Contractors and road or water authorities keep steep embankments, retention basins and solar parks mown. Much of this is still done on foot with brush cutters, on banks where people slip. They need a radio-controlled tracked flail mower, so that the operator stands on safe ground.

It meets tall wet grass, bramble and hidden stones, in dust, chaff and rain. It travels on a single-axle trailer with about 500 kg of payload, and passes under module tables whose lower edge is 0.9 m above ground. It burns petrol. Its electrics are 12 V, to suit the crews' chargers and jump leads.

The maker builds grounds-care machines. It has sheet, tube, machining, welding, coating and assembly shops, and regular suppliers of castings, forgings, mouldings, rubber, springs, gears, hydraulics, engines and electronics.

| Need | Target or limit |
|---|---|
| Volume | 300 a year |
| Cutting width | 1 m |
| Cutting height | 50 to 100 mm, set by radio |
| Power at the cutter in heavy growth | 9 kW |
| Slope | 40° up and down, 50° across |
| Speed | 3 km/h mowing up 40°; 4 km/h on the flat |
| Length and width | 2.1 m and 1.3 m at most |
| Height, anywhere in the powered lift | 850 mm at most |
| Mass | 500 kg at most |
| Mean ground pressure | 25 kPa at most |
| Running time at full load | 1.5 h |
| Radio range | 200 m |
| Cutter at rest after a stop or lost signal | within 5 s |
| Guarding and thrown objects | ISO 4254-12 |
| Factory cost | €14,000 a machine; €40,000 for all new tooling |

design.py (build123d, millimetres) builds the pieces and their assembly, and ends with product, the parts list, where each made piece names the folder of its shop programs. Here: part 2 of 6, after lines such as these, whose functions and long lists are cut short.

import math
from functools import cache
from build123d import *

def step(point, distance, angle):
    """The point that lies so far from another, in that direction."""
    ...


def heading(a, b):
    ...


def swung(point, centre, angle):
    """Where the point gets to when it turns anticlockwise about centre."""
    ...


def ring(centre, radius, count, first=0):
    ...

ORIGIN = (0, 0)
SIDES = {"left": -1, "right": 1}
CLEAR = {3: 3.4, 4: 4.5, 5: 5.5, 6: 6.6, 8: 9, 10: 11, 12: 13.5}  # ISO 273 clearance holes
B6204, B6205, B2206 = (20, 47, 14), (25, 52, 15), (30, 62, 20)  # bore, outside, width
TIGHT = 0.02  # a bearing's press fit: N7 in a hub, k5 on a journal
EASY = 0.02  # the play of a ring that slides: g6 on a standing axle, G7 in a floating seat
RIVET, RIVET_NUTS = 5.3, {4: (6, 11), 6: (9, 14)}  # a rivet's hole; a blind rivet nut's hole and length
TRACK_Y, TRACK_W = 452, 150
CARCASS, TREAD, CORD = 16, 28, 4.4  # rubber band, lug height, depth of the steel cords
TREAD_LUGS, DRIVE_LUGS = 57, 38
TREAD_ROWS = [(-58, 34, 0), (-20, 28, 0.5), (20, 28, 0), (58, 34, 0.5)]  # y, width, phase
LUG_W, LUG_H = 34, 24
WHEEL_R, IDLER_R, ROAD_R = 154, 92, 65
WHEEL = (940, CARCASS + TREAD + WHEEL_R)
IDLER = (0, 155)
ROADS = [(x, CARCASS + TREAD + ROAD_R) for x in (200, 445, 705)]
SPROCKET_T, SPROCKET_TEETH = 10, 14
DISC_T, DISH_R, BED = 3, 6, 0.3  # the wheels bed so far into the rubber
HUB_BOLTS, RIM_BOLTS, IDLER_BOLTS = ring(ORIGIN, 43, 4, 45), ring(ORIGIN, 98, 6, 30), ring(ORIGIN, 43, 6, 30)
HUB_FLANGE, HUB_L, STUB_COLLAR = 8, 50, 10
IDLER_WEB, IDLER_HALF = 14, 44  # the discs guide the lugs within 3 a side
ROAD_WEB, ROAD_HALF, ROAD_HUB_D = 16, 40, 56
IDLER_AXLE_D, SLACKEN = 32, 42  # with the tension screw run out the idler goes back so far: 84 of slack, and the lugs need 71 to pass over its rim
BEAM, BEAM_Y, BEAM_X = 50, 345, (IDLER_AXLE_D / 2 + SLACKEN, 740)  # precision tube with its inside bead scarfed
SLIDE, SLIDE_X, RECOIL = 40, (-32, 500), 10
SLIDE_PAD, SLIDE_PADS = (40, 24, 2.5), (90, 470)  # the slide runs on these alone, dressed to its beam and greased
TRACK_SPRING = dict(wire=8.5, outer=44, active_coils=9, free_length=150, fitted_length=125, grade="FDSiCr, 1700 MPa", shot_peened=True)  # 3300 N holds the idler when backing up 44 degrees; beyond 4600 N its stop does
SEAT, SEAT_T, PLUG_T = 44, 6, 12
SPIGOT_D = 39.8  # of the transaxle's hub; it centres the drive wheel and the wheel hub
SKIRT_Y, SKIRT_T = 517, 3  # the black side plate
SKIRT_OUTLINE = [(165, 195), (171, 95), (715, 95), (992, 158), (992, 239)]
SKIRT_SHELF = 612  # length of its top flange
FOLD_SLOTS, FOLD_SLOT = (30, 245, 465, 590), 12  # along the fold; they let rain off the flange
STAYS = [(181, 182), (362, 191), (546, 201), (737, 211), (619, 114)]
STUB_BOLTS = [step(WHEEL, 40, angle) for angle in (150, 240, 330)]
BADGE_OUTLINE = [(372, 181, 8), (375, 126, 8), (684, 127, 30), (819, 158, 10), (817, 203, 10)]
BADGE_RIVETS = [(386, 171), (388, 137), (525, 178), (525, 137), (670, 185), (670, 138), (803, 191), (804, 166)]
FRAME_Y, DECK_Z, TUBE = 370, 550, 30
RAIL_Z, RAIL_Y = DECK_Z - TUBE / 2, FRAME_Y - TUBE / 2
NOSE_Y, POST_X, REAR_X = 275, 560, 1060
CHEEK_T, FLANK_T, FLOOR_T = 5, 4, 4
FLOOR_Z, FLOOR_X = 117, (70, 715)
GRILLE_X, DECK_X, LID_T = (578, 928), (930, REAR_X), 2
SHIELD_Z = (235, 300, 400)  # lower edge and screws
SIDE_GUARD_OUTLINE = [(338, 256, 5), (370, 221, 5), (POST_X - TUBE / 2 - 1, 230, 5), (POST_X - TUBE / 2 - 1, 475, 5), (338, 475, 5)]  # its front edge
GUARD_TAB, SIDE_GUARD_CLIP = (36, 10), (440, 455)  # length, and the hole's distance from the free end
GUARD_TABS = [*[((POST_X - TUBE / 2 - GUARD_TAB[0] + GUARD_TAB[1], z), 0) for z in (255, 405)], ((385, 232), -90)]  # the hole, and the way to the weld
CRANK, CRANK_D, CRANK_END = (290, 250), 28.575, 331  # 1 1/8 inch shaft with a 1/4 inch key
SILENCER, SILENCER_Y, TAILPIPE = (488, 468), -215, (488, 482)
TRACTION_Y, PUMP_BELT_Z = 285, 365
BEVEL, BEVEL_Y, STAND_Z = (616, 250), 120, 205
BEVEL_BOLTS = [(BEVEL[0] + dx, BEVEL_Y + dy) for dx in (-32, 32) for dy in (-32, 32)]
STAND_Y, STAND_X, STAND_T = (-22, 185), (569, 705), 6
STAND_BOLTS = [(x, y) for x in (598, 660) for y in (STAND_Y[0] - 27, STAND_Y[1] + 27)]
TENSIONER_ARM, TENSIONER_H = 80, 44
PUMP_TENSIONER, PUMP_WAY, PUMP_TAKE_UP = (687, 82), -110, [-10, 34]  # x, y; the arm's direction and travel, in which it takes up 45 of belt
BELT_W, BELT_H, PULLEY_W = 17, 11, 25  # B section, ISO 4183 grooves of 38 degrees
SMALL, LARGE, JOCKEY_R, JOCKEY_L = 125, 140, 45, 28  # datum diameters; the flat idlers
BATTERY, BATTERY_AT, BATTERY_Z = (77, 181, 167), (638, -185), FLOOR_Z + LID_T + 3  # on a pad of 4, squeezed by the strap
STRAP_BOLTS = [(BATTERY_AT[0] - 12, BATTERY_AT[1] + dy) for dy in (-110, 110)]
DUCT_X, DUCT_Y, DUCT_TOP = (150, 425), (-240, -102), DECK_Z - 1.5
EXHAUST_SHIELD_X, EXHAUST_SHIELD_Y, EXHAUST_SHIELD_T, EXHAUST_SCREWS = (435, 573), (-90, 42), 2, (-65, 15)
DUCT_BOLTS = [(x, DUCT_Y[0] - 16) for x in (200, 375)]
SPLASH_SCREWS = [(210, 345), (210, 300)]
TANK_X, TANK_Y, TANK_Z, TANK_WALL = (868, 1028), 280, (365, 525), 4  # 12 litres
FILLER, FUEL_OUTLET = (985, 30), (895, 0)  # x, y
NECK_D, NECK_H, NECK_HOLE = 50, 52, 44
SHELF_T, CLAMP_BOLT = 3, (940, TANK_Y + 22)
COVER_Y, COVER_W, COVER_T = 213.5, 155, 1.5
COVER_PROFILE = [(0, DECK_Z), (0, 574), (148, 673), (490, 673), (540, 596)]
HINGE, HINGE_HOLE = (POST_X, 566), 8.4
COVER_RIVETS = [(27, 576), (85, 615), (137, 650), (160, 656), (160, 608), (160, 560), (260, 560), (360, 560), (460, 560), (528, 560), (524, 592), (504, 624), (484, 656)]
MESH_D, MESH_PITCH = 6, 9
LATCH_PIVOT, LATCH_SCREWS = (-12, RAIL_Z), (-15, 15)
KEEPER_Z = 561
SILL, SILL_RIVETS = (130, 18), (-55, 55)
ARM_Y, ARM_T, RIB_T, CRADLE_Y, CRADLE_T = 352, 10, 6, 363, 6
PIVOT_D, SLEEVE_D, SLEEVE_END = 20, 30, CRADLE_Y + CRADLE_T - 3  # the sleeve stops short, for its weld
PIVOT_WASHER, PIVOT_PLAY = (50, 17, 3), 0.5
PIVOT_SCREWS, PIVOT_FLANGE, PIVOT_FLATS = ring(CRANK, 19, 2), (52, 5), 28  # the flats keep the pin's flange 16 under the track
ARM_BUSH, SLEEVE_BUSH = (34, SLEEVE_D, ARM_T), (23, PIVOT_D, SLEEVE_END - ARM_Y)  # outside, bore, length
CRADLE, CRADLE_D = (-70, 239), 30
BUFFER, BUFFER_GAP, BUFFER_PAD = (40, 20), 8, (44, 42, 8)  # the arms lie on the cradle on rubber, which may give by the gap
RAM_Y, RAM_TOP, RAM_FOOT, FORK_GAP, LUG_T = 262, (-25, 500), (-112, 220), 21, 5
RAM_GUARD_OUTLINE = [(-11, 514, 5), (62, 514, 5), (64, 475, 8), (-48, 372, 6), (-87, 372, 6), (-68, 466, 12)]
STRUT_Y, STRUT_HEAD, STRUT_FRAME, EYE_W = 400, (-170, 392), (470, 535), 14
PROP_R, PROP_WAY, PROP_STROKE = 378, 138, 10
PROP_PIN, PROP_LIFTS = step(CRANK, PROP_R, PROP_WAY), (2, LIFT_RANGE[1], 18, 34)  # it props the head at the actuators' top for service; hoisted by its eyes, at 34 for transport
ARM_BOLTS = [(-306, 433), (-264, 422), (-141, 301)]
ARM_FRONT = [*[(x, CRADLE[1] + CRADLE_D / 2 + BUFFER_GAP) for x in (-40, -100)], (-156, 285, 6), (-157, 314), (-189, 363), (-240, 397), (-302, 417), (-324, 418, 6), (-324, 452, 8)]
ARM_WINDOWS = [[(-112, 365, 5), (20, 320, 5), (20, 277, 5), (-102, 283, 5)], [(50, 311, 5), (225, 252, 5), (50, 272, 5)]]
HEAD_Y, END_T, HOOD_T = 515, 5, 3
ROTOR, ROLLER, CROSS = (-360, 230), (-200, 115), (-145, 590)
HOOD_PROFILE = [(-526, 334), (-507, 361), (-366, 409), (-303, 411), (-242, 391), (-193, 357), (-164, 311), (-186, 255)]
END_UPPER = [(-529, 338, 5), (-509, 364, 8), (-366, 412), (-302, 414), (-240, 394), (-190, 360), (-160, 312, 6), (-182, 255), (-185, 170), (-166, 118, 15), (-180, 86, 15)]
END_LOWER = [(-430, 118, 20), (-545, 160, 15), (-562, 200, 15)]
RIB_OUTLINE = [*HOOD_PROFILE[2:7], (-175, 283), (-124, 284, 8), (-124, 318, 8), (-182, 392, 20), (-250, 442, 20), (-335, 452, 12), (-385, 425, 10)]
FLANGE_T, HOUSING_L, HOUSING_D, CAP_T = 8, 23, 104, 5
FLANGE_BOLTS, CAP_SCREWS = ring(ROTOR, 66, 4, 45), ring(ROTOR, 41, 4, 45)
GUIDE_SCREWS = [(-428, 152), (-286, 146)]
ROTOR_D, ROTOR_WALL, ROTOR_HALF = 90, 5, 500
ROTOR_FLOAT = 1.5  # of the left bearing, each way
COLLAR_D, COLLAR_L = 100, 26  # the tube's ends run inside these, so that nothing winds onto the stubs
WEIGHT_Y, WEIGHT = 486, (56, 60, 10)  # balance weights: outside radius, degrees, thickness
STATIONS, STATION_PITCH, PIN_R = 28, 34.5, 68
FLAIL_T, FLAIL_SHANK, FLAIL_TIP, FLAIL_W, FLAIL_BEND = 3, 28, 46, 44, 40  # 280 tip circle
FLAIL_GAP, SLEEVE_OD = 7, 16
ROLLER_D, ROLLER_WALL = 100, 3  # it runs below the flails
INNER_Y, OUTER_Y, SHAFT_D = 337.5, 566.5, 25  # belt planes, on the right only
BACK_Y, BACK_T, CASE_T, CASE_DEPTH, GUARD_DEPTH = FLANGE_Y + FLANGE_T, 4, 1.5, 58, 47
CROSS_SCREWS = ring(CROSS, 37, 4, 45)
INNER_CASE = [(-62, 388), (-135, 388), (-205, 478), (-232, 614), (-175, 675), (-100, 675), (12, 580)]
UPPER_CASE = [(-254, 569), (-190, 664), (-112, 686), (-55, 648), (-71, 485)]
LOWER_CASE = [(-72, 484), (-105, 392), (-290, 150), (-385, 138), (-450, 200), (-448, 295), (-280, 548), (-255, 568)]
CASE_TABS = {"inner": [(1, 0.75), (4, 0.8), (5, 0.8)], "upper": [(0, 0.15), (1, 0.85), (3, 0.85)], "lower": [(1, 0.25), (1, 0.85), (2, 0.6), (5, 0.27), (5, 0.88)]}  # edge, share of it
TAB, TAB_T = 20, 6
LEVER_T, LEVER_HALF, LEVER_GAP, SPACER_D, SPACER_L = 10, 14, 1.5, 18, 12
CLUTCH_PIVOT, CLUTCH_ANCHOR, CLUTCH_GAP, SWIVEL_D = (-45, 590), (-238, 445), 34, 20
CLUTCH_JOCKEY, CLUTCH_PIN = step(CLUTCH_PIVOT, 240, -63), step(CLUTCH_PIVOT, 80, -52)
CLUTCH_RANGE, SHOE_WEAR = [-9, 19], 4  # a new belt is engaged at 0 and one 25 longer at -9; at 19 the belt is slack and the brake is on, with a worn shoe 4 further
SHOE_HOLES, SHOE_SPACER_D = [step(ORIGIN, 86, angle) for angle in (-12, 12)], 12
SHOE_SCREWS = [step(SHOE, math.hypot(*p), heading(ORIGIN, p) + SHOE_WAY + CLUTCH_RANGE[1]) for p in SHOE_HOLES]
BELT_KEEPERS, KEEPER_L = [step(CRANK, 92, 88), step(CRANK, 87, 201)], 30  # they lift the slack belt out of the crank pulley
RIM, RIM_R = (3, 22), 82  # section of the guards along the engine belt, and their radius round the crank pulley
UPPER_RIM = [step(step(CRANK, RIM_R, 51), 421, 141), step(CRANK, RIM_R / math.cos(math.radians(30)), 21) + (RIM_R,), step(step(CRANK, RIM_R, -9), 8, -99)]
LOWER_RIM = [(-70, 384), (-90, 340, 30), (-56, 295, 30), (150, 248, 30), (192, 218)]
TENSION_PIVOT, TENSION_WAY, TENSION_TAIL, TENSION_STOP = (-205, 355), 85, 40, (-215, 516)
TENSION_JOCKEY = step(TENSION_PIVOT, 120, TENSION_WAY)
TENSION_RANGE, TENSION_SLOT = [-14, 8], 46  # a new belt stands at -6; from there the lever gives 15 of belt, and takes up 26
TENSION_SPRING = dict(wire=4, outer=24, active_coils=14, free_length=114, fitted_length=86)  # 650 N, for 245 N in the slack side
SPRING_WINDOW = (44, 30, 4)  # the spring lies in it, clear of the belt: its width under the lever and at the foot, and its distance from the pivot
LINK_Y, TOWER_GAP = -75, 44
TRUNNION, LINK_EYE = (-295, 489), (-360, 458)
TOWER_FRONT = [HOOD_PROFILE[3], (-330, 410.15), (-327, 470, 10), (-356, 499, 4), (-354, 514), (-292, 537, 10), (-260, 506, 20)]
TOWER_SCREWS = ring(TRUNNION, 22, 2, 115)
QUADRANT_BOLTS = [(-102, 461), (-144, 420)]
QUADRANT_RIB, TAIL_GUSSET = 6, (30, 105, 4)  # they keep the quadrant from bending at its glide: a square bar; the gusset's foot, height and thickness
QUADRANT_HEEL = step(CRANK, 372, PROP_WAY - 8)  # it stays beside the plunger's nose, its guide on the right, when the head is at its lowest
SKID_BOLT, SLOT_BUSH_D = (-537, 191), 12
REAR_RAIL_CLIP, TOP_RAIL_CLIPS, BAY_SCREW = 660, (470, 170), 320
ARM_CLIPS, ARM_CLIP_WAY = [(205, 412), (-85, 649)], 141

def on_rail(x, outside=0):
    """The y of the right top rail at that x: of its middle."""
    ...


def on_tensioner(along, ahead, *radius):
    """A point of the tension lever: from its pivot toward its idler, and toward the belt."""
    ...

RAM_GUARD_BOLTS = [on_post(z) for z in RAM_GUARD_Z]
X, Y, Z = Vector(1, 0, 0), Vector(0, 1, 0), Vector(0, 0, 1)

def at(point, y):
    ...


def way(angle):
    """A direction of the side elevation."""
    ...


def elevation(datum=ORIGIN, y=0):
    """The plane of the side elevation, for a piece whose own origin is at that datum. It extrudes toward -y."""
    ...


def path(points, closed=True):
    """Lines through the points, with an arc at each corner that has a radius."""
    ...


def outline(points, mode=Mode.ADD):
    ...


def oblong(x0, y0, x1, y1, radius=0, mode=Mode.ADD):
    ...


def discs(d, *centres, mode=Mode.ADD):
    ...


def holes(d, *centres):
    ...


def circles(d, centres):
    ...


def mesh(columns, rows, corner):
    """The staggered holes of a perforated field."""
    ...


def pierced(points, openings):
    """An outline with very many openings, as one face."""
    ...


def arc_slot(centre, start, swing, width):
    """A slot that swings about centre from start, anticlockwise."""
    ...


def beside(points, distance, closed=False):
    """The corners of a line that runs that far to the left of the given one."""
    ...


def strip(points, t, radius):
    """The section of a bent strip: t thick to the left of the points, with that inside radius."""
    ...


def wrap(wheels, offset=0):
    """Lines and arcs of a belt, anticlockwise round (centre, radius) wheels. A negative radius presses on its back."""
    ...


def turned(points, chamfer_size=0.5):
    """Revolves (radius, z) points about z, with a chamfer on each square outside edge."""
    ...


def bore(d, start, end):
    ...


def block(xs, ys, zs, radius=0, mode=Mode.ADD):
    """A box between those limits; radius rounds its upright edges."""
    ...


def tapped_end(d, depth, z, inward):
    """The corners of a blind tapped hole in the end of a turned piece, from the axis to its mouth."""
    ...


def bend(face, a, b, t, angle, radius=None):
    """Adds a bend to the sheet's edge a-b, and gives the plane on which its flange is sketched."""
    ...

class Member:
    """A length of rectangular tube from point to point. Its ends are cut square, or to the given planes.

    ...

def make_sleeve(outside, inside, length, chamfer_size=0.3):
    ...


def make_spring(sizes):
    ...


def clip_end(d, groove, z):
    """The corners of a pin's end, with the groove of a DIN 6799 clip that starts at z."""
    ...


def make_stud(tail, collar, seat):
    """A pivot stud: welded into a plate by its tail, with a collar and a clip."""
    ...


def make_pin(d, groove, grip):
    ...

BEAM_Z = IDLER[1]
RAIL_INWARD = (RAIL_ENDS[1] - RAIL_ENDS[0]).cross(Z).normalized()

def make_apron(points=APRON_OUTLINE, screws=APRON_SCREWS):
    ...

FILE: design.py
def make_heat_shield():
    with BuildPart() as shield:
        with BuildSketch(Plane.YZ):
            oblong(-FRAME_Y + 2, SHIELD_Z[0], -215, 415, 5)
            holes(CLEAR[6], *[(-RAIL_Y, z) for z in SHIELD_Z[1:]])
        extrude(amount=LID_T)
    return shield.part


def make_exhaust_shield():
    """Keeps hands and clippings off the silencer, and its heat off battery, belt and tank. Its rear leg lies against the cross tube."""
    (x0, x1), (y0, y1), t = EXHAUST_SHIELD_X, EXHAUST_SHIELD_Y, EXHAUST_SHIELD_T
    width, wide = y1 - y0, y1 - SILENCER_Y + 15
    with BuildPart() as shield:
        with BuildSketch():
            oblong(x0, y0, x1, y1)
            holes(CLEAR[6], *[(POST_X, y) for y in EXHAUST_SCREWS])
        extrude(amount=t)
        with BuildSketch(bend(Plane.XY, (x1, y1), (x1, y0), t, -90)):
            outline([(0, 0), (width, 0), (width, 8), (wide, 8, 5), (wide, 150, 5), (0, 150, 5)])
        extrude(amount=t)
        with BuildSketch(bend(Plane.XY, (x0, y0), (x0, y1), t, -90)):
            outline([(0, 0), (width, 0), (width, 90, 5), (0, 90, 5)])
        extrude(amount=t)
    return shield.part


def make_side_guard():
    """Closes the right side of the engine bay, over the traction belt."""
    with BuildPart() as guard:
        with BuildSketch(elevation(SIDE_GUARD_CLIP)):
            outline(SIDE_GUARD_OUTLINE)
            holes(CLEAR[6], SIDE_GUARD_CLIP, *[hole for hole, _ in GUARD_TABS])
        extrude(amount=LID_T / 2, both=True)
    return guard.part


def make_guard_tab():
    length, end = GUARD_TAB
    with BuildPart() as tab:
        with BuildSketch():
            outline([(-end, -TAB / 2, 4), (length - end, -TAB / 2), (length - end, TAB / 2), (-end, TAB / 2, 4)])
            holes(6, ORIGIN)
        extrude(amount=TAB_T)
    return tab.part


def make_bay_panel():
    """Fills the frame between the right top rail and the brace, inboard of the engine belt. Its origin is its middle screw."""
    along = math.hypot(1, RAIL_INWARD.X / RAIL_INWARD.Y)
    with BuildPart() as panel:
        with BuildSketch():
            outline([((x - BAY_SCREW) * along, z - RAIL_Z, 5) for x, z in ((36, 546), (88, 290), (500, 461), (500, 546))])
            holes(CLEAR[6], *[((x - BAY_SCREW) * along, 0) for x in (*TOP_RAIL_CLIPS, BAY_SCREW)])
        extrude(amount=LID_T)
    return panel.part


def make_air_duct():
    """Leads cooling air from the left cover down to the flywheel fan."""
    (x0, x1), t = DUCT_X, CASE_T
    wall = Plane(origin=(0, DUCT_Y[0] + t, 0), x_dir=X, z_dir=-Y)
    low, high, depth = FLOOR_Z + 2 * t, DUCT_TOP, DUCT_Y[1] - DUCT_Y[0] - 2 * t
    with BuildPart() as duct:
        with BuildSketch(wall):
            oblong(x0, low, x1, high)
            holes(CLEAR[6], *SPLASH_SCREWS)
        extrude(amount=t)
        for a, b in (((x0, low + 2), (x0, high)), ((x1, high), (x1, low + 2))):
            with BuildSketch(bend(wall, a, b, t, -90)):
                oblong(0, 0, high - low - 2, depth)
            extrude(amount=t)
        with BuildSketch(bend(wall, (x1 - 2, low), (x0 + 2, low), t, 90)):
            outline([(0, 0), (x1 - x0 - 4, 0), (x1 - x0 - 4, 24, 4), (0, 24, 4)])
            holes(CLEAR[6], *[(x1 - 2 - x, DUCT_Y[0] - t - y) for x, y in DUCT_BOLTS])
        extrude(amount=t)
    return duct.part


def make_duct_wall():
    """The duct's engine side, open only over the fan."""
    with BuildPart() as wall:
        with BuildSketch(elevation(CRANK)):
            oblong(DUCT_X[0] - CASE_T, FLOOR_Z + 2 * CASE_T + 2, DUCT_X[1] + CASE_T, DUCT_TOP)
            holes(210, CRANK)
        extrude(amount=CASE_T)
    return wall.part


def make_duct_lid():
    """The floor and the back of the left cover: all cooling air passes the mesh, and none comes from the silencer."""
    t, rear, inner, outer = CASE_T, COVER_PROFILE[-1][0] - 7, COVER_W / 2 - COVER_Y, -COVER_W / 2 - COVER_Y
    edge, front = DUCT_Y[1] + 2, TUBE + 1
    with BuildPart() as lid:
        with BuildSketch():
            outline([(front, inner + 2), (DUCT_X[0] - 8, inner + 2), (DUCT_X[0] - 8, edge, 4), (rear, edge, 4), (rear, outer - 2, 4), (290, outer - 2), (front, 1 - on_rail(front, -TUBE / 2))])
            oblong(DUCT_X[0] + 4, DUCT_Y[0] + 6, DUCT_X[1] - 4, inner - 4, 8, Mode.SUBTRACT)
        extrude(amount=t)
        with BuildSketch(bend(Plane.XY, (rear, inner - 9), (rear, outer + 9), t, 90)):
            outline([(0, 0), (COVER_W - 18, 0), (COVER_W - 18, 40, 4), (0, 40, 4)])
        extrude(amount=t)
    return lid.part


def make_splash_plate():
    return make_apron([(100, 200, 5), (245, 200, 5), (245, 358, 5), (100, 358, 5)], SPLASH_SCREWS)


def make_ram_guard():
    with BuildPart() as guard:
        with BuildSketch(elevation(RAM_TOP)):
            outline(RAM_GUARD_OUTLINE)
            holes(CLEAR[6], *RAM_GUARD_BOLTS)
            holes(18, (-22, 450))
        extrude(amount=1.5, both=True)
    return guard.part


STAND_AT = Vector(sum(STAND_X) / 2, sum(STAND_Y) / 2, FLOOR_Z)


def make_gearbox_stand():
    height, half = STAND_Z - FLOOR_Z - STAND_T, (STAND_Y[1] - STAND_Y[0]) / 2 - STAND_T
    with BuildPart() as stand:
        with BuildSketch(Plane.YZ):
            strip([(-half - 44, 0), (-half, 0), (-half, height), (half, height), (half, 0), (half + 44, 0)], STAND_T, 8)
        extrude(amount=(STAND_X[1] - STAND_X[0]) / 2, both=True)
        with BuildSketch(Plane(origin=(-STAND_AT.X, -STAND_AT.Y, 0))):
            discs(CLEAR[8], *BEVEL_BOLTS, *STAND_BOLTS)
            discs(CLEAR[10], PUMP_TENSIONER)
        extrude(amount=height + STAND_T, mode=Mode.SUBTRACT)
    return stand.part


def make_jockey_post():
    length = PUMP_BELT_Z - JOCKEY_L / 2 - TENSIONER_H - STAND_Z
    with BuildPart() as post:
        turned([*tapped_end(10, 20, 0, 1), (16, 0), (16, length), *tapped_end(10, 20, length, -1)[::-1]])
    return post.part


def make_battery_tray():
    half = BATTERY[0] / 2 + 0.3 + LID_T
    with BuildPart() as tray:
        with BuildSketch(Plane.XZ):
            strip([(-half, 30), (-half, 0), (half, 0), (half, 30)], LID_T, LID_T)
        extrude(amount=80, both=True)
    return tray.part


STRAP_W, STRAP_R = 25, 3.5
STRAP_HALF = [(BATTERY[1] / 2 + 32, LID_T / 2), (BATTERY[1] / 2 + STRAP_R, LID_T / 2, STRAP_R), (BATTERY[1] / 2 + STRAP_R, BATTERY_Z - FLOOR_Z + BATTERY[2] + LID_T / 2, STRAP_R)]
STRAP_LINE = Plane.YZ * path(STRAP_HALF + [(-y, *rest) for y, *rest in STRAP_HALF[::-1]], closed=False)


def make_battery_strap():
    with BuildPart() as strap:
        with BuildSketch(Plane(STRAP_LINE @ 0, x_dir=X, z_dir=STRAP_LINE % 0)):
            Rectangle(STRAP_W, LID_T)
        sweep(path=STRAP_LINE)
        with BuildSketch():
            discs(CLEAR[6], *[(0, y - BATTERY_AT[1]) for _, y in STRAP_BOLTS])
        extrude(amount=LID_T, mode=Mode.SUBTRACT)
    return strap.part


def make_tank_clamp():
    height, reach = TANK_Z[1] - TANK_Z[0], CLAMP_BOLT[1] - TANK_Y - 0.5
    with BuildPart() as clamp:
        with BuildSketch(Plane.YZ):
            strip([(-reach - 45, height), (-reach, height), (-reach, 0), (13, 0)], SHELF_T, SHELF_T)
        extrude(amount=25, both=True)
        bore(CLEAR[8], (0, 0, 0), (0, 0, SHELF_T))
    return clamp.part


TANK_AT = Vector(sum(TANK_X) / 2, 0, TANK_Z[0])
NECK, OUTLET = Vector(*FILLER, TANK_Z[1]) - TANK_AT, Vector(*FUEL_OUTLET, TANK_Z[1]) - TANK_AT
TANK_HOLES = [(NECK_HOLE, NECK), (12, OUTLET)]


def tank_body(inset=0):
    """The tank's outside, or with an inset its inside; the origin is the middle of its floor."""
    half, height = (TANK_X[1] - TANK_X[0]) / 2, TANK_Z[1] - TANK_Z[0]
    with BuildPart() as body:
        block((inset - half, half - inset), (inset - TANK_Y, TANK_Y - inset), (inset, height - inset))
        fillet(body.edges(), 14 - inset)
    return body.part


def make_fuel_tank():
    with BuildPart() as tank:
        add(tank_body())
        add(tank_body(TANK_WALL), mode=Mode.SUBTRACT)
        for d, mouth in TANK_HOLES:
            bore(d, mouth, mouth - Z * 2 * TANK_WALL)
    return tank.part


def make_tailpipe():
    return make_sleeve(32, 29, 195, 0)


# ======================================================================== Intake covers
def make_cover_shell():
    """Top, two side walls, a front slope with its skirt and tabs, and a rear flap; walls and slope are perforated."""
    half, t = COVER_W / 2 - 2 * COVER_T, COVER_T
    foot, knee, brow, back, tail = COVER_PROFILE
    slope, fall = heading(knee, brow), -heading(back, tail)
    setback = {angle: 2 * t * math.tan(math.radians(angle / 2)) for angle in (slope, fall, 90 - slope)}
    top = Plane(origin=(-HINGE[0], 0, brow[1] - t - HINGE[1]))
    x0, x1, drop = brow[0] + setback[slope], back[0] - setback[fall], brow[1] - 2 * t
    width, length = 2 * half - 2, math.dist(knee, brow) - setback[slope] - setback[90 - slope]
    wall_outline = [(x0 + 1, drop), (x1 - 1, drop), (back[0] + 1, drop - 3), (tail[0] + 6, 586), (HINGE[0] + 12, HINGE[1] + 11, 10), (HINGE[0] + 12, HINGE[1] - 11, 10), (tail[0], DECK_Z + 1), (x0 + 1, DECK_Z + 1)]

    def on(plane, points):
        return [(*tuple(plane.to_local_coords(at(p, 0) - at(HINGE, 0)))[:2], *p[2:]) for p in points]

    with BuildPart() as shell:
        with BuildSketch(top):
            oblong(x0, -half, x1, half)
        extrude(amount=t)
        with BuildSketch(bend(top, (x1, half - 1), (x1, 1 - half), t, -fall)):
            oblong(0, 0, width, math.dist(back, tail) - setback[fall])
        extrude(amount=t)
        front = bend(top, (x0, 1 - half), (x0, half - 1), t, -slope)
        for a, b in (((-1, 4), (-1, length - 4)), ((width + 1, length - 4), (width + 1, 4))):
            tab = bend(front, a, b, t, -90)
            with BuildSketch(tab):
                outline([(0, 0), (length - 8, 0), (length - 8 - 14 * (a > b), 19, 2), (14 * (a < b), 19, 2)])
                holes(RIVET, *on(tab, COVER_RIVETS[:3]))
            extrude(amount=t)
        with BuildSketch(bend(front, (0, length), (width, length), t, slope - 90)):
            height = knee[1] - foot[1] - setback[90 - slope]
            oblong(0, 0, width, height)
            holes(CLEAR[4], *[(width / 2 + y, height + foot[1] - KEEPER_Z) for y in LATCH_SCREWS])
            holes(RIVET, *[(width / 2 + y, height + foot[1] - KEEPER_Z) for y in SILL_RIVETS])
        extrude(amount=t)
        front_outline = [(0, 0), (width, 0), (width, 4), (width + 1, 4), (width + 1, length - 4), (width, length - 4), (width, length), (0, length), (0, length - 4), (-1, length - 4), (-1, 4), (0, 4)]
        panels = [front * pierced(front_outline, circles(MESH_D, mesh(14, 20, (width / 2 - 6.75 * MESH_PITCH, 13))))]
        for s in SIDES.values():
            wall = bend(top, *[(x0 + 1, s * half), (x1 - 1, s * half)][::s], t, -90)
            panels.append(wall * pierced(on(wall, wall_outline), circles(MESH_D, on(wall, mesh(33, 11, (173, 575)))) + circles(RIVET, on(wall, COVER_RIVETS[3:])) + circles(HINGE_HOLE, on(wall, [HINGE]))))
        extrude(panels, t, clean=False)
    return shell.part


def make_cover_cheek():
    with BuildPart() as cheek:
        with BuildSketch(elevation(HINGE)):
            outline([(5, DECK_Z + 1), (5, 572), (149, 668), (486, 668), (537, 590), (HINGE[0] + 11, HINGE[1] + 10, 9), (HINGE[0] + 11, HINGE[1] - 10, 9), (540, DECK_Z + 1)])
            outline([(169, 570, 4), (512, 570, 4), (470, 658, 4), (169, 658, 4)], Mode.SUBTRACT)
            holes(RIVET, *COVER_RIVETS)
            holes(HINGE_HOLE, HINGE)
        extrude(amount=COVER_T / 2, both=True)
    return cheek.part


def make_cover_sill():
    """Backs the cover's skirt, on which the latch pulls."""
    with BuildPart() as sill:
        with BuildSketch(Plane.YZ):
            RectangleRounded(*SILL, 2)
            holes(CLEAR[4], *[(y, 0) for y in LATCH_SCREWS])
            holes(RIVET, *[(y, 0) for y in SILL_RIVETS])
        extrude(amount=COVER_T)
    return sill.part


HINGE_SPAN = COVER_W + 1 + 2 * LUG_T


def make_hinge_pin():
    end = clip_end(8, 6, HINGE_SPAN / 2 + 0.2)
    with BuildPart() as pin:
        turned([(r, -z) for r, z in end[::-1]] + end)
    return pin.part


# ======================================================================== Running gear
TRACK_WHEELS = [(IDLER, IDLER_R), (ROADS[0], ROAD_R), (WHEEL, WHEEL_R)]
DRIVE_RIM, IDLER_RIM, ROAD_RIM = [r + BED - DISC_T for r in (WHEEL_R, IDLER_R, ROAD_R)]
DRIVE_DISH = [(0, 0), (112, 0), (125, 13), (DRIVE_RIM, 17), (DRIVE_RIM, 47)]
IDLER_DISH = [(0, 0), (62, 0), (71, 7), (IDLER_RIM, 9), (IDLER_RIM, 38)]
ROAD_DISH = [(0, 0), (44, 0), (ROAD_RIM, 6), (ROAD_RIM, 28)]


def along_track(count, phase=0):
    """Evenly spaced places on the track's inner face: x along it, y inward. The first is level with the drive axle, behind it."""
    cord = wrap(TRACK_WHEELS, CORD)
    first = cord.param_at_point(step(WHEEL, WHEEL_R + CORD, 0))
    shares = [(first + (k + phase) / count) % 1 for k in range(count)]
    return [Location(cord @ u, (0, 0, heading(ORIGIN, tuple(cord % u)))) * Pos(0, CORD) for u in shares]


def make_track():
    """Rubber track 150 x 71 x 38; its steel cords and inserts are not drawn."""
    def lug(width, base, tip, root, top, z):
        return Solid.make_loft([Wire.make_polygon([(sx * l / 2, y, z + sz * w / 2) for sx, sz in ((-1, -1), (1, -1), (1, 1), (-1, 1))]) for l, w, y in ((base, width, root), (tip, width - 5, top))], True)

    with BuildPart() as track:
        extrude(Face(wrap(TRACK_WHEELS, CARCASS), [wrap(TRACK_WHEELS)]), TRACK_W / 2, both=True)
        lugs = [lug(LUG_W, 30, 16, -4, LUG_H, 0).moved(place) for place in along_track(DRIVE_LUGS)]
        for y, width, phase in TREAD_ROWS:
            lugs += [lug(width - 1, 29, 14, 4 - CARCASS, -CARCASS - TREAD, y).moved(place) for place in along_track(TREAD_LUGS, phase)]
        add(lugs)
    return track.part


def make_dish(profile, centre_hole, bolts=()):
    """A spun wheel disc; the profile is its hollow side."""
    with BuildPart() as dish:
        with BuildSketch(Plane.XZ):
            strip([(centre_hole / 2, 0), *profile[1:]][::-1], DISC_T, DISH_R)
        revolve(axis=Axis.Z)
        for d, (x, y) in bolts:
            bore(d, (x, y, 1), (x, y, -DISC_T))
    return dish.part


def make_drive_disc():
    return make_dish(DRIVE_DISH, 40, [(CLEAR[10], p) for p in HUB_BOLTS] + [(CLEAR[8], p) for p in RIM_BOLTS])


def make_idler_disc():
    return make_dish(IDLER_DISH, 64.5, [(CLEAR[8], p) for p in IDLER_BOLTS])


def make_road_disc():
    return make_dish(ROAD_DISH, ROAD_HUB_D + 0.3)


def make_sprocket():
    """Its teeth stand between the track's inner lugs."""
    root, tip = WHEEL_R - LUG_H + 2 * BED, WHEEL_R + 3 * BED
    teeth = []
    for k in range(SPROCKET_TEETH):
        gap = 360 * k / SPROCKET_TEETH
        teeth += [step(ORIGIN, r, gap + angle) + (4,) for r, angle in ((tip, -7.4), (root, -4.8), (root, 4.8), (tip, 7.4))]
    with BuildPart() as sprocket:
        with BuildSketch():
            outline(teeth)
            holes(40, ORIGIN)
            holes(CLEAR[10], *HUB_BOLTS)
            holes(CLEAR[8], *RIM_BOLTS)
            holes(44, *ring(ORIGIN, 92, 6))
        extrude(amount=SPROCKET_T / 2, both=True)
    return sprocket.part


def make_wheel_hub():
    """Clamps the drive wheel, and carries its outboard bearing. Its bore fits the axle's spigot."""
    seat, r, pilot = HUB_L - B6204[2], (B6204[1] - TIGHT) / 2, (SPIGOT_D + 0.04) / 2
    with BuildPart() as hub:
        turned([(pilot, 0), (55, 0), (55, HUB_FLANGE), (30, HUB_FLANGE), (30, HUB_L), (r, HUB_L), (r, seat), (pilot, seat)])
        for x, y in HUB_BOLTS:
            bore(CLEAR[10], (x, y, 0), (x, y, HUB_FLANGE))
    return hub.part


def make_stub_axle():
    """Slides into its bearing, and finds its centre there before its screw is tightened."""
    r = (B6204[0] - EASY) / 2
    with BuildPart() as stub:
        turned([(6, 0), (14, 0), (14, STUB_COLLAR), (r, STUB_COLLAR), (r, STUB_COLLAR + B6204[2]), (6, STUB_COLLAR + B6204[2])])
    return stub.part


def make_stub_flange():
    with BuildPart() as flange:
        with BuildSketch(elevation(WHEEL)):
            outline([step(WHEEL, reach, heading(WHEEL, p)) + (11,) for p, reach in zip(STUB_BOLTS, (66, 54, 66))] + [step(WHEEL, 34, 60) + (22,)])
            holes(CLEAR[12], WHEEL)
            holes(CLEAR[8], *STUB_BOLTS)
        extrude(amount=2, both=True)
    return flange.part


def hub_bore(bearing, half):
    """The inside of a hub with a bearing in each end, from the top down."""
    seat, r, waist = half - bearing[2], (bearing[1] - TIGHT) / 2, bearing[1] / 2 - 3.5
    return [(r, half), (r, seat), (waist, seat), (waist, -seat), (r, -seat), (r, -half)]


def make_idler_hub():
    with BuildPart() as hub:
        turned([(32, -IDLER_HALF), (32, -IDLER_WEB), (54, -IDLER_WEB), (54, IDLER_WEB), (32, IDLER_WEB), (32, IDLER_HALF), *hub_bore(B6205, IDLER_HALF)])
        for x, y in IDLER_BOLTS:
            bore(CLEAR[8], (x, y, -IDLER_WEB), (x, y, IDLER_WEB))
    return hub.part


def make_idler_axle():
    shoulder, end = TRACK_Y - IDLER_HALF - BEAM_Y, TRACK_Y + IDLER_HALF - BEAM_Y - 0.5
    with BuildPart() as axle:
        turned([(0, -SLIDE / 2), (14, -SLIDE / 2), (14, SLIDE / 2), (IDLER_AXLE_D / 2, SLIDE / 2), (IDLER_AXLE_D / 2, shoulder), (B6205[0] / 2, shoulder), (B6205[0] / 2, end), *tapped_end(10, 22, end, -1)[::-1]])
    return axle.part


def make_idler_spacer():
    return make_sleeve(32, B6205[0] + 1, 2 * (IDLER_HALF - B6205[2]))


def make_idler_cap():
    with BuildPart() as cap:
        turned([(CLEAR[10] / 2, 0), (16, 0), (16, 1.5), (25, 1.5), (25, 7), (CLEAR[10] / 2, 7)])
    return cap.part


IDLER_SLIDE = Member((SLIDE_X[0], BEAM_Y, BEAM_Z), (SLIDE_X[1], BEAM_Y, BEAM_Z), SLIDE, 3, drilled=[(28, at(IDLER, BEAM_Y), Y)])
make_idler_slide = IDLER_SLIDE.build


def make_spring_seat():
    with BuildPart() as seat:
        with BuildSketch():
            RectangleRounded(SEAT, SEAT, 5)
        extrude(amount=SEAT_T)
    return seat.part


def make_slide_pad():
    with BuildPart() as pad:
        with BuildSketch():
            RectangleRounded(*SLIDE_PAD[:2], 3)
        extrude(amount=SLIDE_PAD[2])
    return pad.part


def make_spring_stop():
    """Stands inside the track spring, and ends the idler's recoil."""
    length = TRACK_SPRING["fitted_length"] - RECOIL
    with BuildPart() as stop:
        turned([(0, 0), (10, 0), (10, length), (0, length)], 1)
    return stop.part


def make_track_spring():
    return make_spring(TRACK_SPRING)


def make_road_hub():
    r = ROAD_HUB_D / 2
    with BuildPart() as hub:
        turned([(r, -ROAD_HALF), (r, -ROAD_WEB), (r + 3.5, -ROAD_WEB), (r + 3.5, ROAD_WEB), (r, ROAD_WEB), (r, ROAD_HALF), *hub_bore(B6204, ROAD_HALF)])
    return hub.part


ROAD_SHOULDER = ROAD_HALF - B6204[2] - 0.4  # short of the hub's, so that the bearings aren't pressed apart


def make_road_axle():
    inner, outer, seat, r = FRAME_Y + CHEEK_T - TRACK_Y, SKIRT_Y - TRACK_Y, ROAD_SHOULDER, (B6204[0] - EASY) / 2
    with BuildPart() as axle:
        turned([*tapped_end(10, 22, inner, 1), (r - 0.5, inner), (r - 0.5, -ROAD_HALF - 2), (r, -ROAD_HALF - 1), (r, -seat), (12.5, -seat), (12.5, seat), (r, seat), (r, ROAD_HALF + 1), (r - 0.5, ROAD_HALF + 2), (r - 0.5, outer),
                *tapped_end(10, 22, outer, -1)[::-1]])
    return axle.part


def make_inner_axle_spacer():
    """With the outer one, it keeps a road wheel in line."""
    return make_sleeve(25, B6204[0] + 0.5, TRACK_Y - ROAD_HALF - FRAME_Y - CHEEK_T - 0.2)


def make_outer_axle_spacer():
    return make_sleeve(25, B6204[0] + 0.5, SKIRT_Y - TRACK_Y - ROAD_HALF - 0.2)

def make_left_side_plate():
    face, t = elevation(WHEEL), SKIRT_T
    front, low, knee, _, back = SKIRT_OUTLINE
    with BuildPart() as plate:
        with BuildSketch(face):
            outline(SKIRT_OUTLINE)
            holes(CLEAR[10], *ROADS)
            holes(CLEAR[8], *STAYS, *STUB_BOLTS)
            holes(29, WHEEL)
            holes(RIVET, *BADGE_RIVETS)
        extrude(amount=t)
        marks = [step(front, along, heading(front, back)) for along in (0, *[middle + s * FOLD_SLOT / 2 for middle in FOLD_SLOTS for s in (-1, 1)], SKIRT_SHELF)]
        shelf, *_ = [bend(face, a, b, t, -90) for a, b in zip(marks[::2], marks[1::2])]
        with BuildSketch(shelf):
            outline([(0, 0), (SKIRT_SHELF, 0), (SKIRT_SHELF, SKIRT_Y - FRAME_Y - CHEEK_T - t - 2, 4), (0, SKIRT_Y - FRAME_Y - CHEEK_T - t - 2, 4)])
        extrude(amount=t)
        for a, b in ((knee, low), (SKIRT_OUTLINE[3], knee)):
            a, b = step(a, 2, heading(a, b)), step(b, 2, heading(b, a))
            with BuildSketch(bend(face, a, b, t, 90)):
                outline([(0, 0), (math.dist(a, b), 0), (math.dist(a, b), 10, 3), (0, 10, 3)])
            extrude(amount=t)
    return plate.part


def make_right_side_plate():
    return mirror(make_left_side_plate(), Plane.XZ)


def make_name_plate():
    with BuildPart() as plate:
        with BuildSketch(elevation(WHEEL)):
            outline(BADGE_OUTLINE)
            holes(RIVET, *BADGE_RIVETS)
        extrude(amount=LID_T / 2, both=True)
    return plate.part


# ======================================================================== Lift
def make_cradle_lever():
    with BuildPart() as lever:
        with BuildSketch(elevation(CRANK)):
            outline([(CRADLE[0] - 24, CRADLE[1] - 23, 22), (CRANK[0] + 27, CRANK[1] - 27, 26), (CRANK[0] + 27, CRANK[1] + 27, 26), (CRADLE[0] - 24, CRADLE[1] + 23, 22)])
            holes(SLEEVE_D + 0.2, CRANK)
            holes(CRADLE_D + 0.4, CRADLE)
        extrude(amount=CRADLE_T / 2, both=True)
    return lever.part


def make_cradle_tube():
    return make_sleeve(CRADLE_D, CRADLE_D - 8, 2 * (CRADLE_Y + CRADLE_T), 0)


def make_cradle_lug():
    with BuildPart() as lug:
        with BuildSketch(elevation(CRADLE)):
            along = heading(RAM_FOOT, CRADLE)
            outline([step(step(p, reach, along), side, along + 90) + (r,) for p, reach, side, r in ((RAM_FOOT, -14, -12, 10), (CRADLE, 23, -26, 20), (CRADLE, 23, 26, 20), (RAM_FOOT, -14, 12, 10))])
            holes(CRADLE_D + 0.4, CRADLE)
            holes(10.2, RAM_FOOT)
        extrude(amount=LUG_T / 2, both=True)
    return lug.part


def make_pivot_sleeve():
    """Turns on the pivot pin, and is itself the pin of the head's arm."""
    return make_sleeve(SLEEVE_D - 0.1, SLEEVE_BUSH[0], SLEEVE_END - ARM_Y, 0.5)


def make_pivot_pin():
    """A close fit in the cheek, a running fit in the sleeve's bush; a washer and a clip on its end keep the arm."""
    shoulder, r = FRAME_Y + CHEEK_T - ARM_Y + PIVOT_PLAY, PIVOT_D / 2
    rim, t = PIVOT_FLANGE[0] / 2, PIVOT_FLANGE[1]
    with BuildPart() as pin:
        end = [(radius, -z) for radius, z in clip_end(16, 12, shoulder + PIVOT_WASHER[2] + 0.1)]
        turned([*end[::-1], (8, -shoulder), (r - 0.05, -shoulder), (r - 0.05, -CHEEK_T - 1), (r - 0.02, -CHEEK_T), (r - 0.02, 0), (rim, 0), (rim, t), (0, t)])
        for x, z in PIVOT_SCREWS:
            bore(CLEAR[5], (x - CRANK[0], 0, 0), (x - CRANK[0], 0, t))
        for s in SIDES.values():
            block((-rim, rim), (s * PIVOT_FLATS / 2, s * rim), (0, t), mode=Mode.SUBTRACT)
    return pin.part


def make_fork_pin():
    return make_pin(10, 8, FORK_GAP + 2 * LUG_T)


def make_front_strut_stud():
    return make_stud(ARM_T, STRUT_Y - EYE_W / 2 - ARM_Y - ARM_T, EYE_W)


def arm_sketch(upper_and_rear):
    outline(ARM_FRONT + upper_and_rear)
    holes(ARM_BUSH[0], CRANK)
    holes(CLEAR[10], *ARM_BOLTS)
    holes(12.3, STRUT_HEAD)


def make_left_arm():
    with BuildPart() as arm:
        with BuildSketch(elevation(CRANK)):
            arm_sketch([(-180, 413), (-83, 380), (161, 299), step(CRANK, 41, 40) + (28,), step(CRANK, 41, -50) + (28,)])
            for window in ARM_WINDOWS:
                outline(window, Mode.SUBTRACT)
        extrude(amount=ARM_T / 2, both=True)
    return arm.part


def make_right_arm():
    """It is the outer wall of the engine belt's guard, from pulley to pulley, and carries the clutch."""
    edge, swing = RIM_R + 5, CLUTCH_RANGE[1] + SHOE_WEAR
    rear = [step(CRANK, edge / math.cos(math.radians(30)), 21) + (edge,), step(step(CRANK, edge, -9), 9, -99) + (4,), (305, 200, 25), (200, 202, 16), (150, 237, 40)]
    with BuildPart() as arm:
        with BuildSketch(elevation(CRANK)):
            arm_sketch([(-246, 460, 10), (-224, 485, 10), *INNER_CASE[3:], *rear])
            holes(44, CROSS)
            holes(CLEAR[6], *CROSS_SCREWS)
            holes(12.3, CLUTCH_PIVOT, CLUTCH_ANCHOR)
            holes(10.3, *BELT_KEEPERS)
            holes(6, *ARM_CLIPS)
            for point, d in ((CLUTCH_JOCKEY, SPACER_D), *[(p, SHOE_SPACER_D) for p in SHOE_SCREWS]):
                arc_slot(CLUTCH_PIVOT, swung(point, CLUTCH_PIVOT, -swing), swing - CLUTCH_RANGE[0], d + 2)
        extrude(amount=ARM_T / 2, both=True)
    return arm.part


UPPER_RIM_LINE, LOWER_RIM_LINE = [elevation(CRANK) * path(points, closed=False) for points in (UPPER_RIM, LOWER_RIM)]


def make_upper_belt_guard(line=UPPER_RIM_LINE):
    """A rim on the right arm, over the belt's tight run and round the crank pulley."""
    with BuildPart() as rim:
        with BuildSketch(Plane(line @ 0, x_dir=Y, z_dir=line % 0)):
            Rectangle(*RIM[::-1])
        sweep(path=line)
    return rim.part


def make_lower_belt_guard():
    """The same under the clutch's idler and the slack run."""
    return make_upper_belt_guard(LOWER_RIM_LINE)


def make_buffer_pad():
    with BuildPart() as pad:
        with BuildSketch():
            RectangleRounded(*BUFFER_PAD[:2], 3)
            holes(8, ORIGIN)
        extrude(amount=BUFFER_PAD[2])
    return pad.part


def make_belt_keeper():
    with BuildPart() as keeper:
        turned([(0, 0), (5, 0), (5, KEEPER_L), (0, KEEPER_L)], 1)
    return keeper.part


# ======================================================================== Hood and rotor
def make_hood():
    with BuildPart() as hood:
        with BuildSketch(elevation(ROTOR)):
            strip(HOOD_PROFILE[::-1], HOOD_T, HOOD_T)
        extrude(amount=HEAD_Y, both=True)
    return hood.part


def make_end_plate():
    """The rotor's stub goes up the slot, which the bearing flange and the guide plate then close."""
    x, z = ROTOR
    with BuildPart() as plate:
        with BuildSketch(elevation(ROTOR)):
            outline([*END_UPPER, (x + 20, 104, 4), (x + 20, z + 20, 20), (x - 20, z + 20, 20), (x - 20, 110, 4), *END_LOWER])
            holes(COLLAR_D + 0.6, ROTOR)
            holes(CLEAR[10], *FLANGE_BOLTS)
            holes(CLEAR[8], *GUIDE_SCREWS, SKID_BOLT)
            holes(CLEAR[12], ROLLER)
        extrude(amount=END_T / 2, both=True)
    return plate.part


def make_hood_rib():
    with BuildPart() as rib:
        with BuildSketch(elevation(ROTOR)):
            outline(RIB_OUTLINE)
            holes(CLEAR[10], *ARM_BOLTS)
        extrude(amount=RIB_T / 2, both=True)
    return rib.part


def make_tower_plate(rear=((-268, 440, 20), (-255, 395.26)), bolts=()):
    with BuildPart() as plate:
        with BuildSketch(elevation(TRUNNION)):
            outline([*TOWER_FRONT, *rear])
            holes(24.3, TRUNNION)
            holes(5, *TOWER_SCREWS)
            if bolts:
                holes(CLEAR[8], *bolts)
        extrude(amount=LUG_T / 2, both=True)
    return plate.part


def make_tower_tail():
    """The tower's left plate, which reaches back to the quadrant."""
    return make_tower_plate([(-268, 418, 10), (-96, 478, 6), (-86, 456, 6), HOOD_PROFILE[5], HOOD_PROFILE[4]], QUADRANT_BOLTS)


def make_tail_gusset():
    """Stands square on the hood, and keeps the tower's tail from bending sideways."""
    foot, height, t = TAIL_GUSSET
    with BuildPart() as gusset:
        with BuildSketch():
            outline([(0, 0), (foot, 0), (foot, 8), (8, height), (0, height)])
        extrude(amount=t / 2, both=True)
    return gusset.part


def make_tower_roof():
    with BuildPart() as roof:
        with BuildSketch():
            Rectangle(56, TOWER_GAP)
            SlotOverall(36, 10, mode=Mode.SUBTRACT)
        extrude(amount=4)
    return roof.part


def make_tower_disc():
    with BuildPart() as disc:
        with BuildSketch(elevation(TRUNNION)):
            discs(62, TRUNNION)
            holes(CLEAR[5], *TOWER_SCREWS)
        extrude(amount=1.5, both=True)
    return disc.part


def make_quadrant():
    """Swings through the gate in the front tube, where the prop pin drops into its holes."""
    with BuildPart() as quadrant:
        with BuildSketch(elevation(CRANK)):
            outline([(-178, 407, 13), (-110, 474), (18, 540, 8), QUADRANT_HEEL + (8,), step(CRANK, 356, 137) + (6,), step(CRANK, 362, 148) + (280,), step(CRANK, 362, 165) + (280,), step(CRANK, 358, 175) + (6,),
                     step(CRANK, 398, 175) + (6,), (-98, 388, 20), (-100, 407, 10)])
            holes(CLEAR[8], *QUADRANT_BOLTS)
            holes(10.5, *[step(CRANK, PROP_R, PROP_WAY + lift) for lift in PROP_LIFTS])
        extrude(amount=2, both=True)
    return quadrant.part


def make_quadrant_rib():
    """Runs along the quadrant outside its holes, clear of the plunger's nose."""
    with BuildPart() as rib:
        with BuildSketch(elevation(CRANK)):
            SlotArc(Edge.make_three_point_arc(*[step(CRANK, PROP_R + 15, PROP_WAY + lift) for lift in (0, 17, 34)]), QUADRANT_RIB)
        extrude(amount=QUADRANT_RIB / 2, both=True)
    return rib.part


def make_bearing_flange():
    with BuildPart() as flange:
        with BuildSketch(elevation(ROTOR)):
            discs(118, ROTOR)
            discs(28, *FLANGE_BOLTS)
            holes(50, ROTOR)
            holes(CLEAR[10], *FLANGE_BOLTS)
            holes(8, *CAP_SCREWS)
        extrude(amount=FLANGE_T / 2, both=True)
    return flange.part


def make_wrap_collar():
    """Welded to the bearing flange from inside; it also centres the flange in the end plate."""
    return make_sleeve(COLLAR_D, ROTOR_D + 4, COLLAR_L, 0)


def make_float_housing():
    """The left bearing slides in it, between flange and cap."""
    with BuildPart() as housing:
        turned([((B2206[1] + EASY) / 2, 0), (HOUSING_D / 2, 0), (HOUSING_D / 2, HOUSING_L), ((B2206[1] + EASY) / 2, HOUSING_L)])
        for x, z in CAP_SCREWS:
            bore(CLEAR[8], (x - ROTOR[0], z - ROTOR[1], 0), (x - ROTOR[0], z - ROTOR[1], HOUSING_L))
    return housing.part


def make_bearing_housing():
    """Locates the rotor, on the pulley's side."""
    outside, width = B2206[1] - TIGHT, B2206[2]
    with BuildPart() as housing:
        turned([(outside / 2, 0), (HOUSING_D / 2, 0), (HOUSING_D / 2, HOUSING_L), (26, HOUSING_L), (26, width), (outside / 2, width)])
        for x, z in CAP_SCREWS:
            bore(CLEAR[8], (x - ROTOR[0], z - ROTOR[1], 0), (x - ROTOR[0], z - ROTOR[1], HOUSING_L))
    return housing.part


def make_bearing_cap():
    with BuildPart() as cap:
        with BuildSketch(elevation(ROTOR)):
            discs(HOUSING_D, ROTOR)
            holes(CLEAR[8], *CAP_SCREWS)
        extrude(amount=CAP_T / 2, both=True)
    return cap.part


def make_guide_plate():
    """Keeps the left skid against the end plate."""
    x, z = ROTOR
    with BuildPart() as plate:
        with BuildSketch(elevation(ROTOR)):
            outline([(-446, 141, 8), (x, 132), (-268, 135, 8), (x + 58, z - 36, 6), (x + 40, z - 36, 2), (x + 20, z - 55, 30), (x - 20, z - 55, 30), (x - 40, z - 36, 2), (x - 58, z - 36, 6)])
            holes(CLEAR[10], *FLANGE_BOLTS[2:])
            holes(CLEAR[8], *GUIDE_SCREWS)
        extrude(amount=1.5, both=True)
    return plate.part


def make_guide_spacer():
    return make_sleeve(14, 8.5, FLANGE_T)


def make_rotor_tube():
    return make_sleeve(ROTOR_D, ROTOR_D - 2 * ROTOR_WALL, 2 * ROTOR_HALF, 0)


KEY, KEY_DEPTH = (8, 7, 20), 4  # DIN 6885 A: width, height, length; depth in the shaft


def keyseat(z):
    """Cuts the seat of a key into a shaft along z, on its +x side."""
    extrude(Plane.YZ.offset(SHAFT_D / 2 - KEY_DEPTH) * Pos(0, z) * Face(path([(x * KEY[0] / 2, y * KEY[2] / 2, KEY[0] / 2) for x, y in ((-1, -1), (1, -1), (1, 1), (-1, 1))])), 5, dir=X, mode=Mode.SUBTRACT)


JOURNAL_D, STUB_SHOULDER, STUB_TIP = B2206[0] + TIGHT / 2, BACK_Y - ROTOR_HALF, OUTER_Y + PULLEY_W / 2 - ROTOR_HALF
GRIND_STOCK = 0.3


def make_rotor_stub(drive=False, stock=0):
    """Its journal keeps stock until all is welded; both ends of the rotor are then finished in one setting."""
    plug, shoulder = ROTOR_D / 2 - ROTOR_WALL - 0.1, STUB_SHOULDER + ROTOR_FLOAT * (not drive)

    def seat(d, start, end):
        """With a relief for the wheel, and a lead-in."""
        return [(d / 2 - 0.3, start), (d / 2 - 0.3, start + 2), (d / 2 + stock, start + 2), (d / 2 + stock, end - 1 - stock), (d / 2 - 1, end)]

    end = STUB_TIP if drive else shoulder + B2206[2]
    seats = seat(JOURNAL_D, shoulder, end - PULLEY_W) + seat(SHAFT_D, end - PULLEY_W, end) if drive else seat(JOURNAL_D, shoulder, end)
    with BuildPart() as stub:
        turned([(0, -20), (plug, -20), (plug, 0), (plug + 3, 0), (plug + 3, 4), (19, 4), (19, shoulder), *seats, (0, end)])
        if drive:
            keyseat(STUB_TIP - PULLEY_W / 2)
    return stub.part


def make_drive_stub(stock=0):
    return make_rotor_stub(True, stock)


def make_balance_weight():
    """Two at each end of the rotor. On the balancing machine they are moved round the tube until it meets G 6.3, and welded;
    opposite each other, as drawn, they cancel, and side by side they make up for 3.8 kg mm."""
    radius, arc, t = WEIGHT
    with BuildPart() as weight:
        with BuildSketch():
            Circle(radius)
            outline([ORIGIN, step(ORIGIN, 2 * radius, -arc / 2), step(ORIGIN, 2 * radius, arc / 2)], Mode.INTERSECT)
            holes(ROTOR_D, ORIGIN)
        extrude(amount=t / 2, both=True)
    return weight.part


def make_flail_lug():
    with BuildPart() as lug:
        with BuildSketch():
            outline([(36, -22), (PIN_R + 16, -14, 13), (PIN_R + 16, 14, 13), (36, 22)])
            holes(ROTOR_D, ORIGIN)
            holes(10.5, (PIN_R, 0))
        extrude(amount=LUG_T / 2, both=True)
    return lug.part


FLAIL_ROOT = ((15, 0), (-15, 0), FLAIL_T, FLAIL_BEND, 8)
BEVEL_W, BEVEL_LAND = 5, 0.5


def make_flail():
    """One blade of a Y pair, with an edge on each side: when it is blunt, the pair is turned round."""
    half = FLAIL_W / 2
    with BuildPart() as flail:
        with BuildSketch():
            outline([(-15, 0), (15, 0), (half, 8), (half, FLAIL_TIP), (-half, FLAIL_TIP), (-half, 8)])
        extrude(amount=FLAIL_T)
        with BuildSketch(Plane.XZ):
            for s in (-1, 1):
                outline([(s * half, BEVEL_LAND), (s * half, FLAIL_T), (s * (half - BEVEL_W), FLAIL_T)])
        extrude(amount=-FLAIL_TIP, mode=Mode.SUBTRACT)
        with BuildSketch(bend(Plane.XY, *FLAIL_ROOT)):
            outline([(0, 0), (30, 0), (30, FLAIL_SHANK + 17, 15), (0, FLAIL_SHANK + 17, 15)])
            holes(SLEEVE_OD + 0.5, (15, FLAIL_SHANK))
        extrude(amount=FLAIL_T)
    return flail.part


def make_flail_sleeve():
    """Hardened, and clamped between the lugs: the blades wear on it, and not on the screw."""
    return make_sleeve(SLEEVE_OD, 10.2, FLAIL_GAP)


ROLLER_HALF = HEAD_Y - STUB_COLLAR


def make_roller_tube():
    return make_sleeve(ROLLER_D, ROLLER_D - 2 * ROLLER_WALL, 2 * ROLLER_HALF, 0)


def make_roller_hub():
    plug, r = ROLLER_D / 2 - ROLLER_WALL - 0.1, (B6204[1] - TIGHT) / 2
    with BuildPart() as hub:
        turned([(20, -22), (plug, -22), (plug, 0), (r, 0), (r, -B6204[2]), (20, -B6204[2])])
    return hub.part


# ======================================================================== Belt cases and cross shaft
CROSS_TUBE_Y = (ARM_Y + ARM_T, BACK_Y)
HOUSING_HALF, SHAFT_FLOAT = (CROSS_TUBE_Y[1] - CROSS_TUBE_Y[0]) / 2, 0.8


def make_shaft_housing():
    """The inner bearing locates the shaft; the outer one floats."""
    half = HOUSING_HALF

    def end(d, depth):
        return [(30, half - 10), (44, half - 10), (44, half), (d / 2, half), (d / 2, half - depth), (20, half - depth)]

    with BuildPart() as housing:
        turned(end(B6205[1] + EASY, B6205[2] + 2 * SHAFT_FLOAT) + [(radius, -z) for radius, z in end(B6205[1] - TIGHT, B6205[2])[::-1]])
        for x, z in CROSS_SCREWS:
            bore(6, (x - CROSS[0], z - CROSS[1], -half), (x - CROSS[0], z - CROSS[1], half))
    return housing.part


def make_cross_shaft():
    """Its origin is at the inner end."""
    start, r = INNER_Y - PULLEY_W / 2, (SHAFT_D + TIGHT / 2) / 2
    a, b, end = CROSS_TUBE_Y[0] + B6205[2] - start, CROSS_TUBE_Y[1] - B6205[2] - SHAFT_FLOAT - start, OUTER_Y + PULLEY_W / 2 - start
    with BuildPart() as shaft:
        turned([(0, 0), (r, 0), (r, a), (15, a), (15, b), (r, b), (r, end), (0, end)])
        keyseat(PULLEY_W / 2)
        keyseat(end - PULLEY_W / 2)
    return shaft.part


def make_backplate():
    wide, narrow, near = SPRING_WINDOW
    far = LEVER_HALF + 2 * TAB_T + TENSION_SPRING["fitted_length"]
    with BuildPart() as plate:
        with BuildSketch(elevation(ROTOR)):
            outline([*LOWER_CASE[:-1], *UPPER_CASE[:-1]])
            outline([on_tensioner(width / 2 - TENSION_TAIL, ahead, r) for width, ahead, r in ((-wide, near, 6), (wide, near, 6), (narrow, far, 2), (-narrow, far, 2))], Mode.SUBTRACT)
            holes(HOUSING_D + 1, ROTOR)
            holes(CLEAR[10], *FLANGE_BOLTS, TENSION_STOP)
            holes(44, CROSS)
            holes(CLEAR[6], *CROSS_SCREWS)
            holes(12.3, TENSION_PIVOT)
            arc_slot(TENSION_PIVOT, swung(TENSION_JOCKEY, TENSION_PIVOT, TENSION_RANGE[0] + 0.4), TENSION_SLOT, 12)
        extrude(amount=BACK_T / 2, both=True)
    return plate.part


def case_tabs(points, tabs):
    """For each tab of a case: its middle on the outline, and the direction outward."""
    return [(step(points[k], share * math.dist(points[k], points[k + 1]), heading(points[k], points[k + 1])), heading(points[k], points[k + 1]) + 90) for k, share in tabs]


def make_case(points, depth, tabs, side, datum, openings, butts=False):
    """A pan with a flange on each edge of its clockwise outline but the last. It opens toward -side."""
    t, face = CASE_T, elevation(datum)
    base = [p for p, _ in beside(points, -2 * t, closed=True)]
    if butts:  # the last edge reaches the outline, so that the seam to the next case keeps fingers off the belt
        base[0], base[-1] = step(base[0], 2 * t, heading(base[1], base[0])), step(base[-1], 2 * t, heading(base[-2], base[-1]))
    with BuildPart() as case:
        with BuildSketch(face):
            outline(base)
            for d, centre in openings:
                holes(d, centre)
        extrude(amount=t)
        for a, b in zip(base, base[1:]):
            a, b = step(a, 0.6, heading(a, b)), step(b, 0.6, heading(b, a))
            with BuildSketch(bend(face, a, b, t, 90 * side)):
                oblong(0, 0, math.dist(a, b), depth - 2 * t)
            extrude(amount=t)
        for point, outward in case_tabs(points, tabs):
            spot = at(point, -side * (depth - TAB / 2) - t * (side < 0)) - at(datum, 0)
            bore(CLEAR[6], spot + way(outward), spot - way(outward) * (t + 1))
    return case.part


def make_inner_case():
    return make_case(INNER_CASE, GUARD_DEPTH, CASE_TABS["inner"], -1, CROSS, [(20, CROSS)])


def make_upper_case():
    return make_case(UPPER_CASE, CASE_DEPTH, CASE_TABS["upper"], 1, CROSS, [(8, CROSS)], butts=True)


def make_lower_case():
    return make_case(LOWER_CASE, CASE_DEPTH, CASE_TABS["lower"], 1, ROTOR, [(22, ROTOR), (12, (-408, 250))], butts=True)
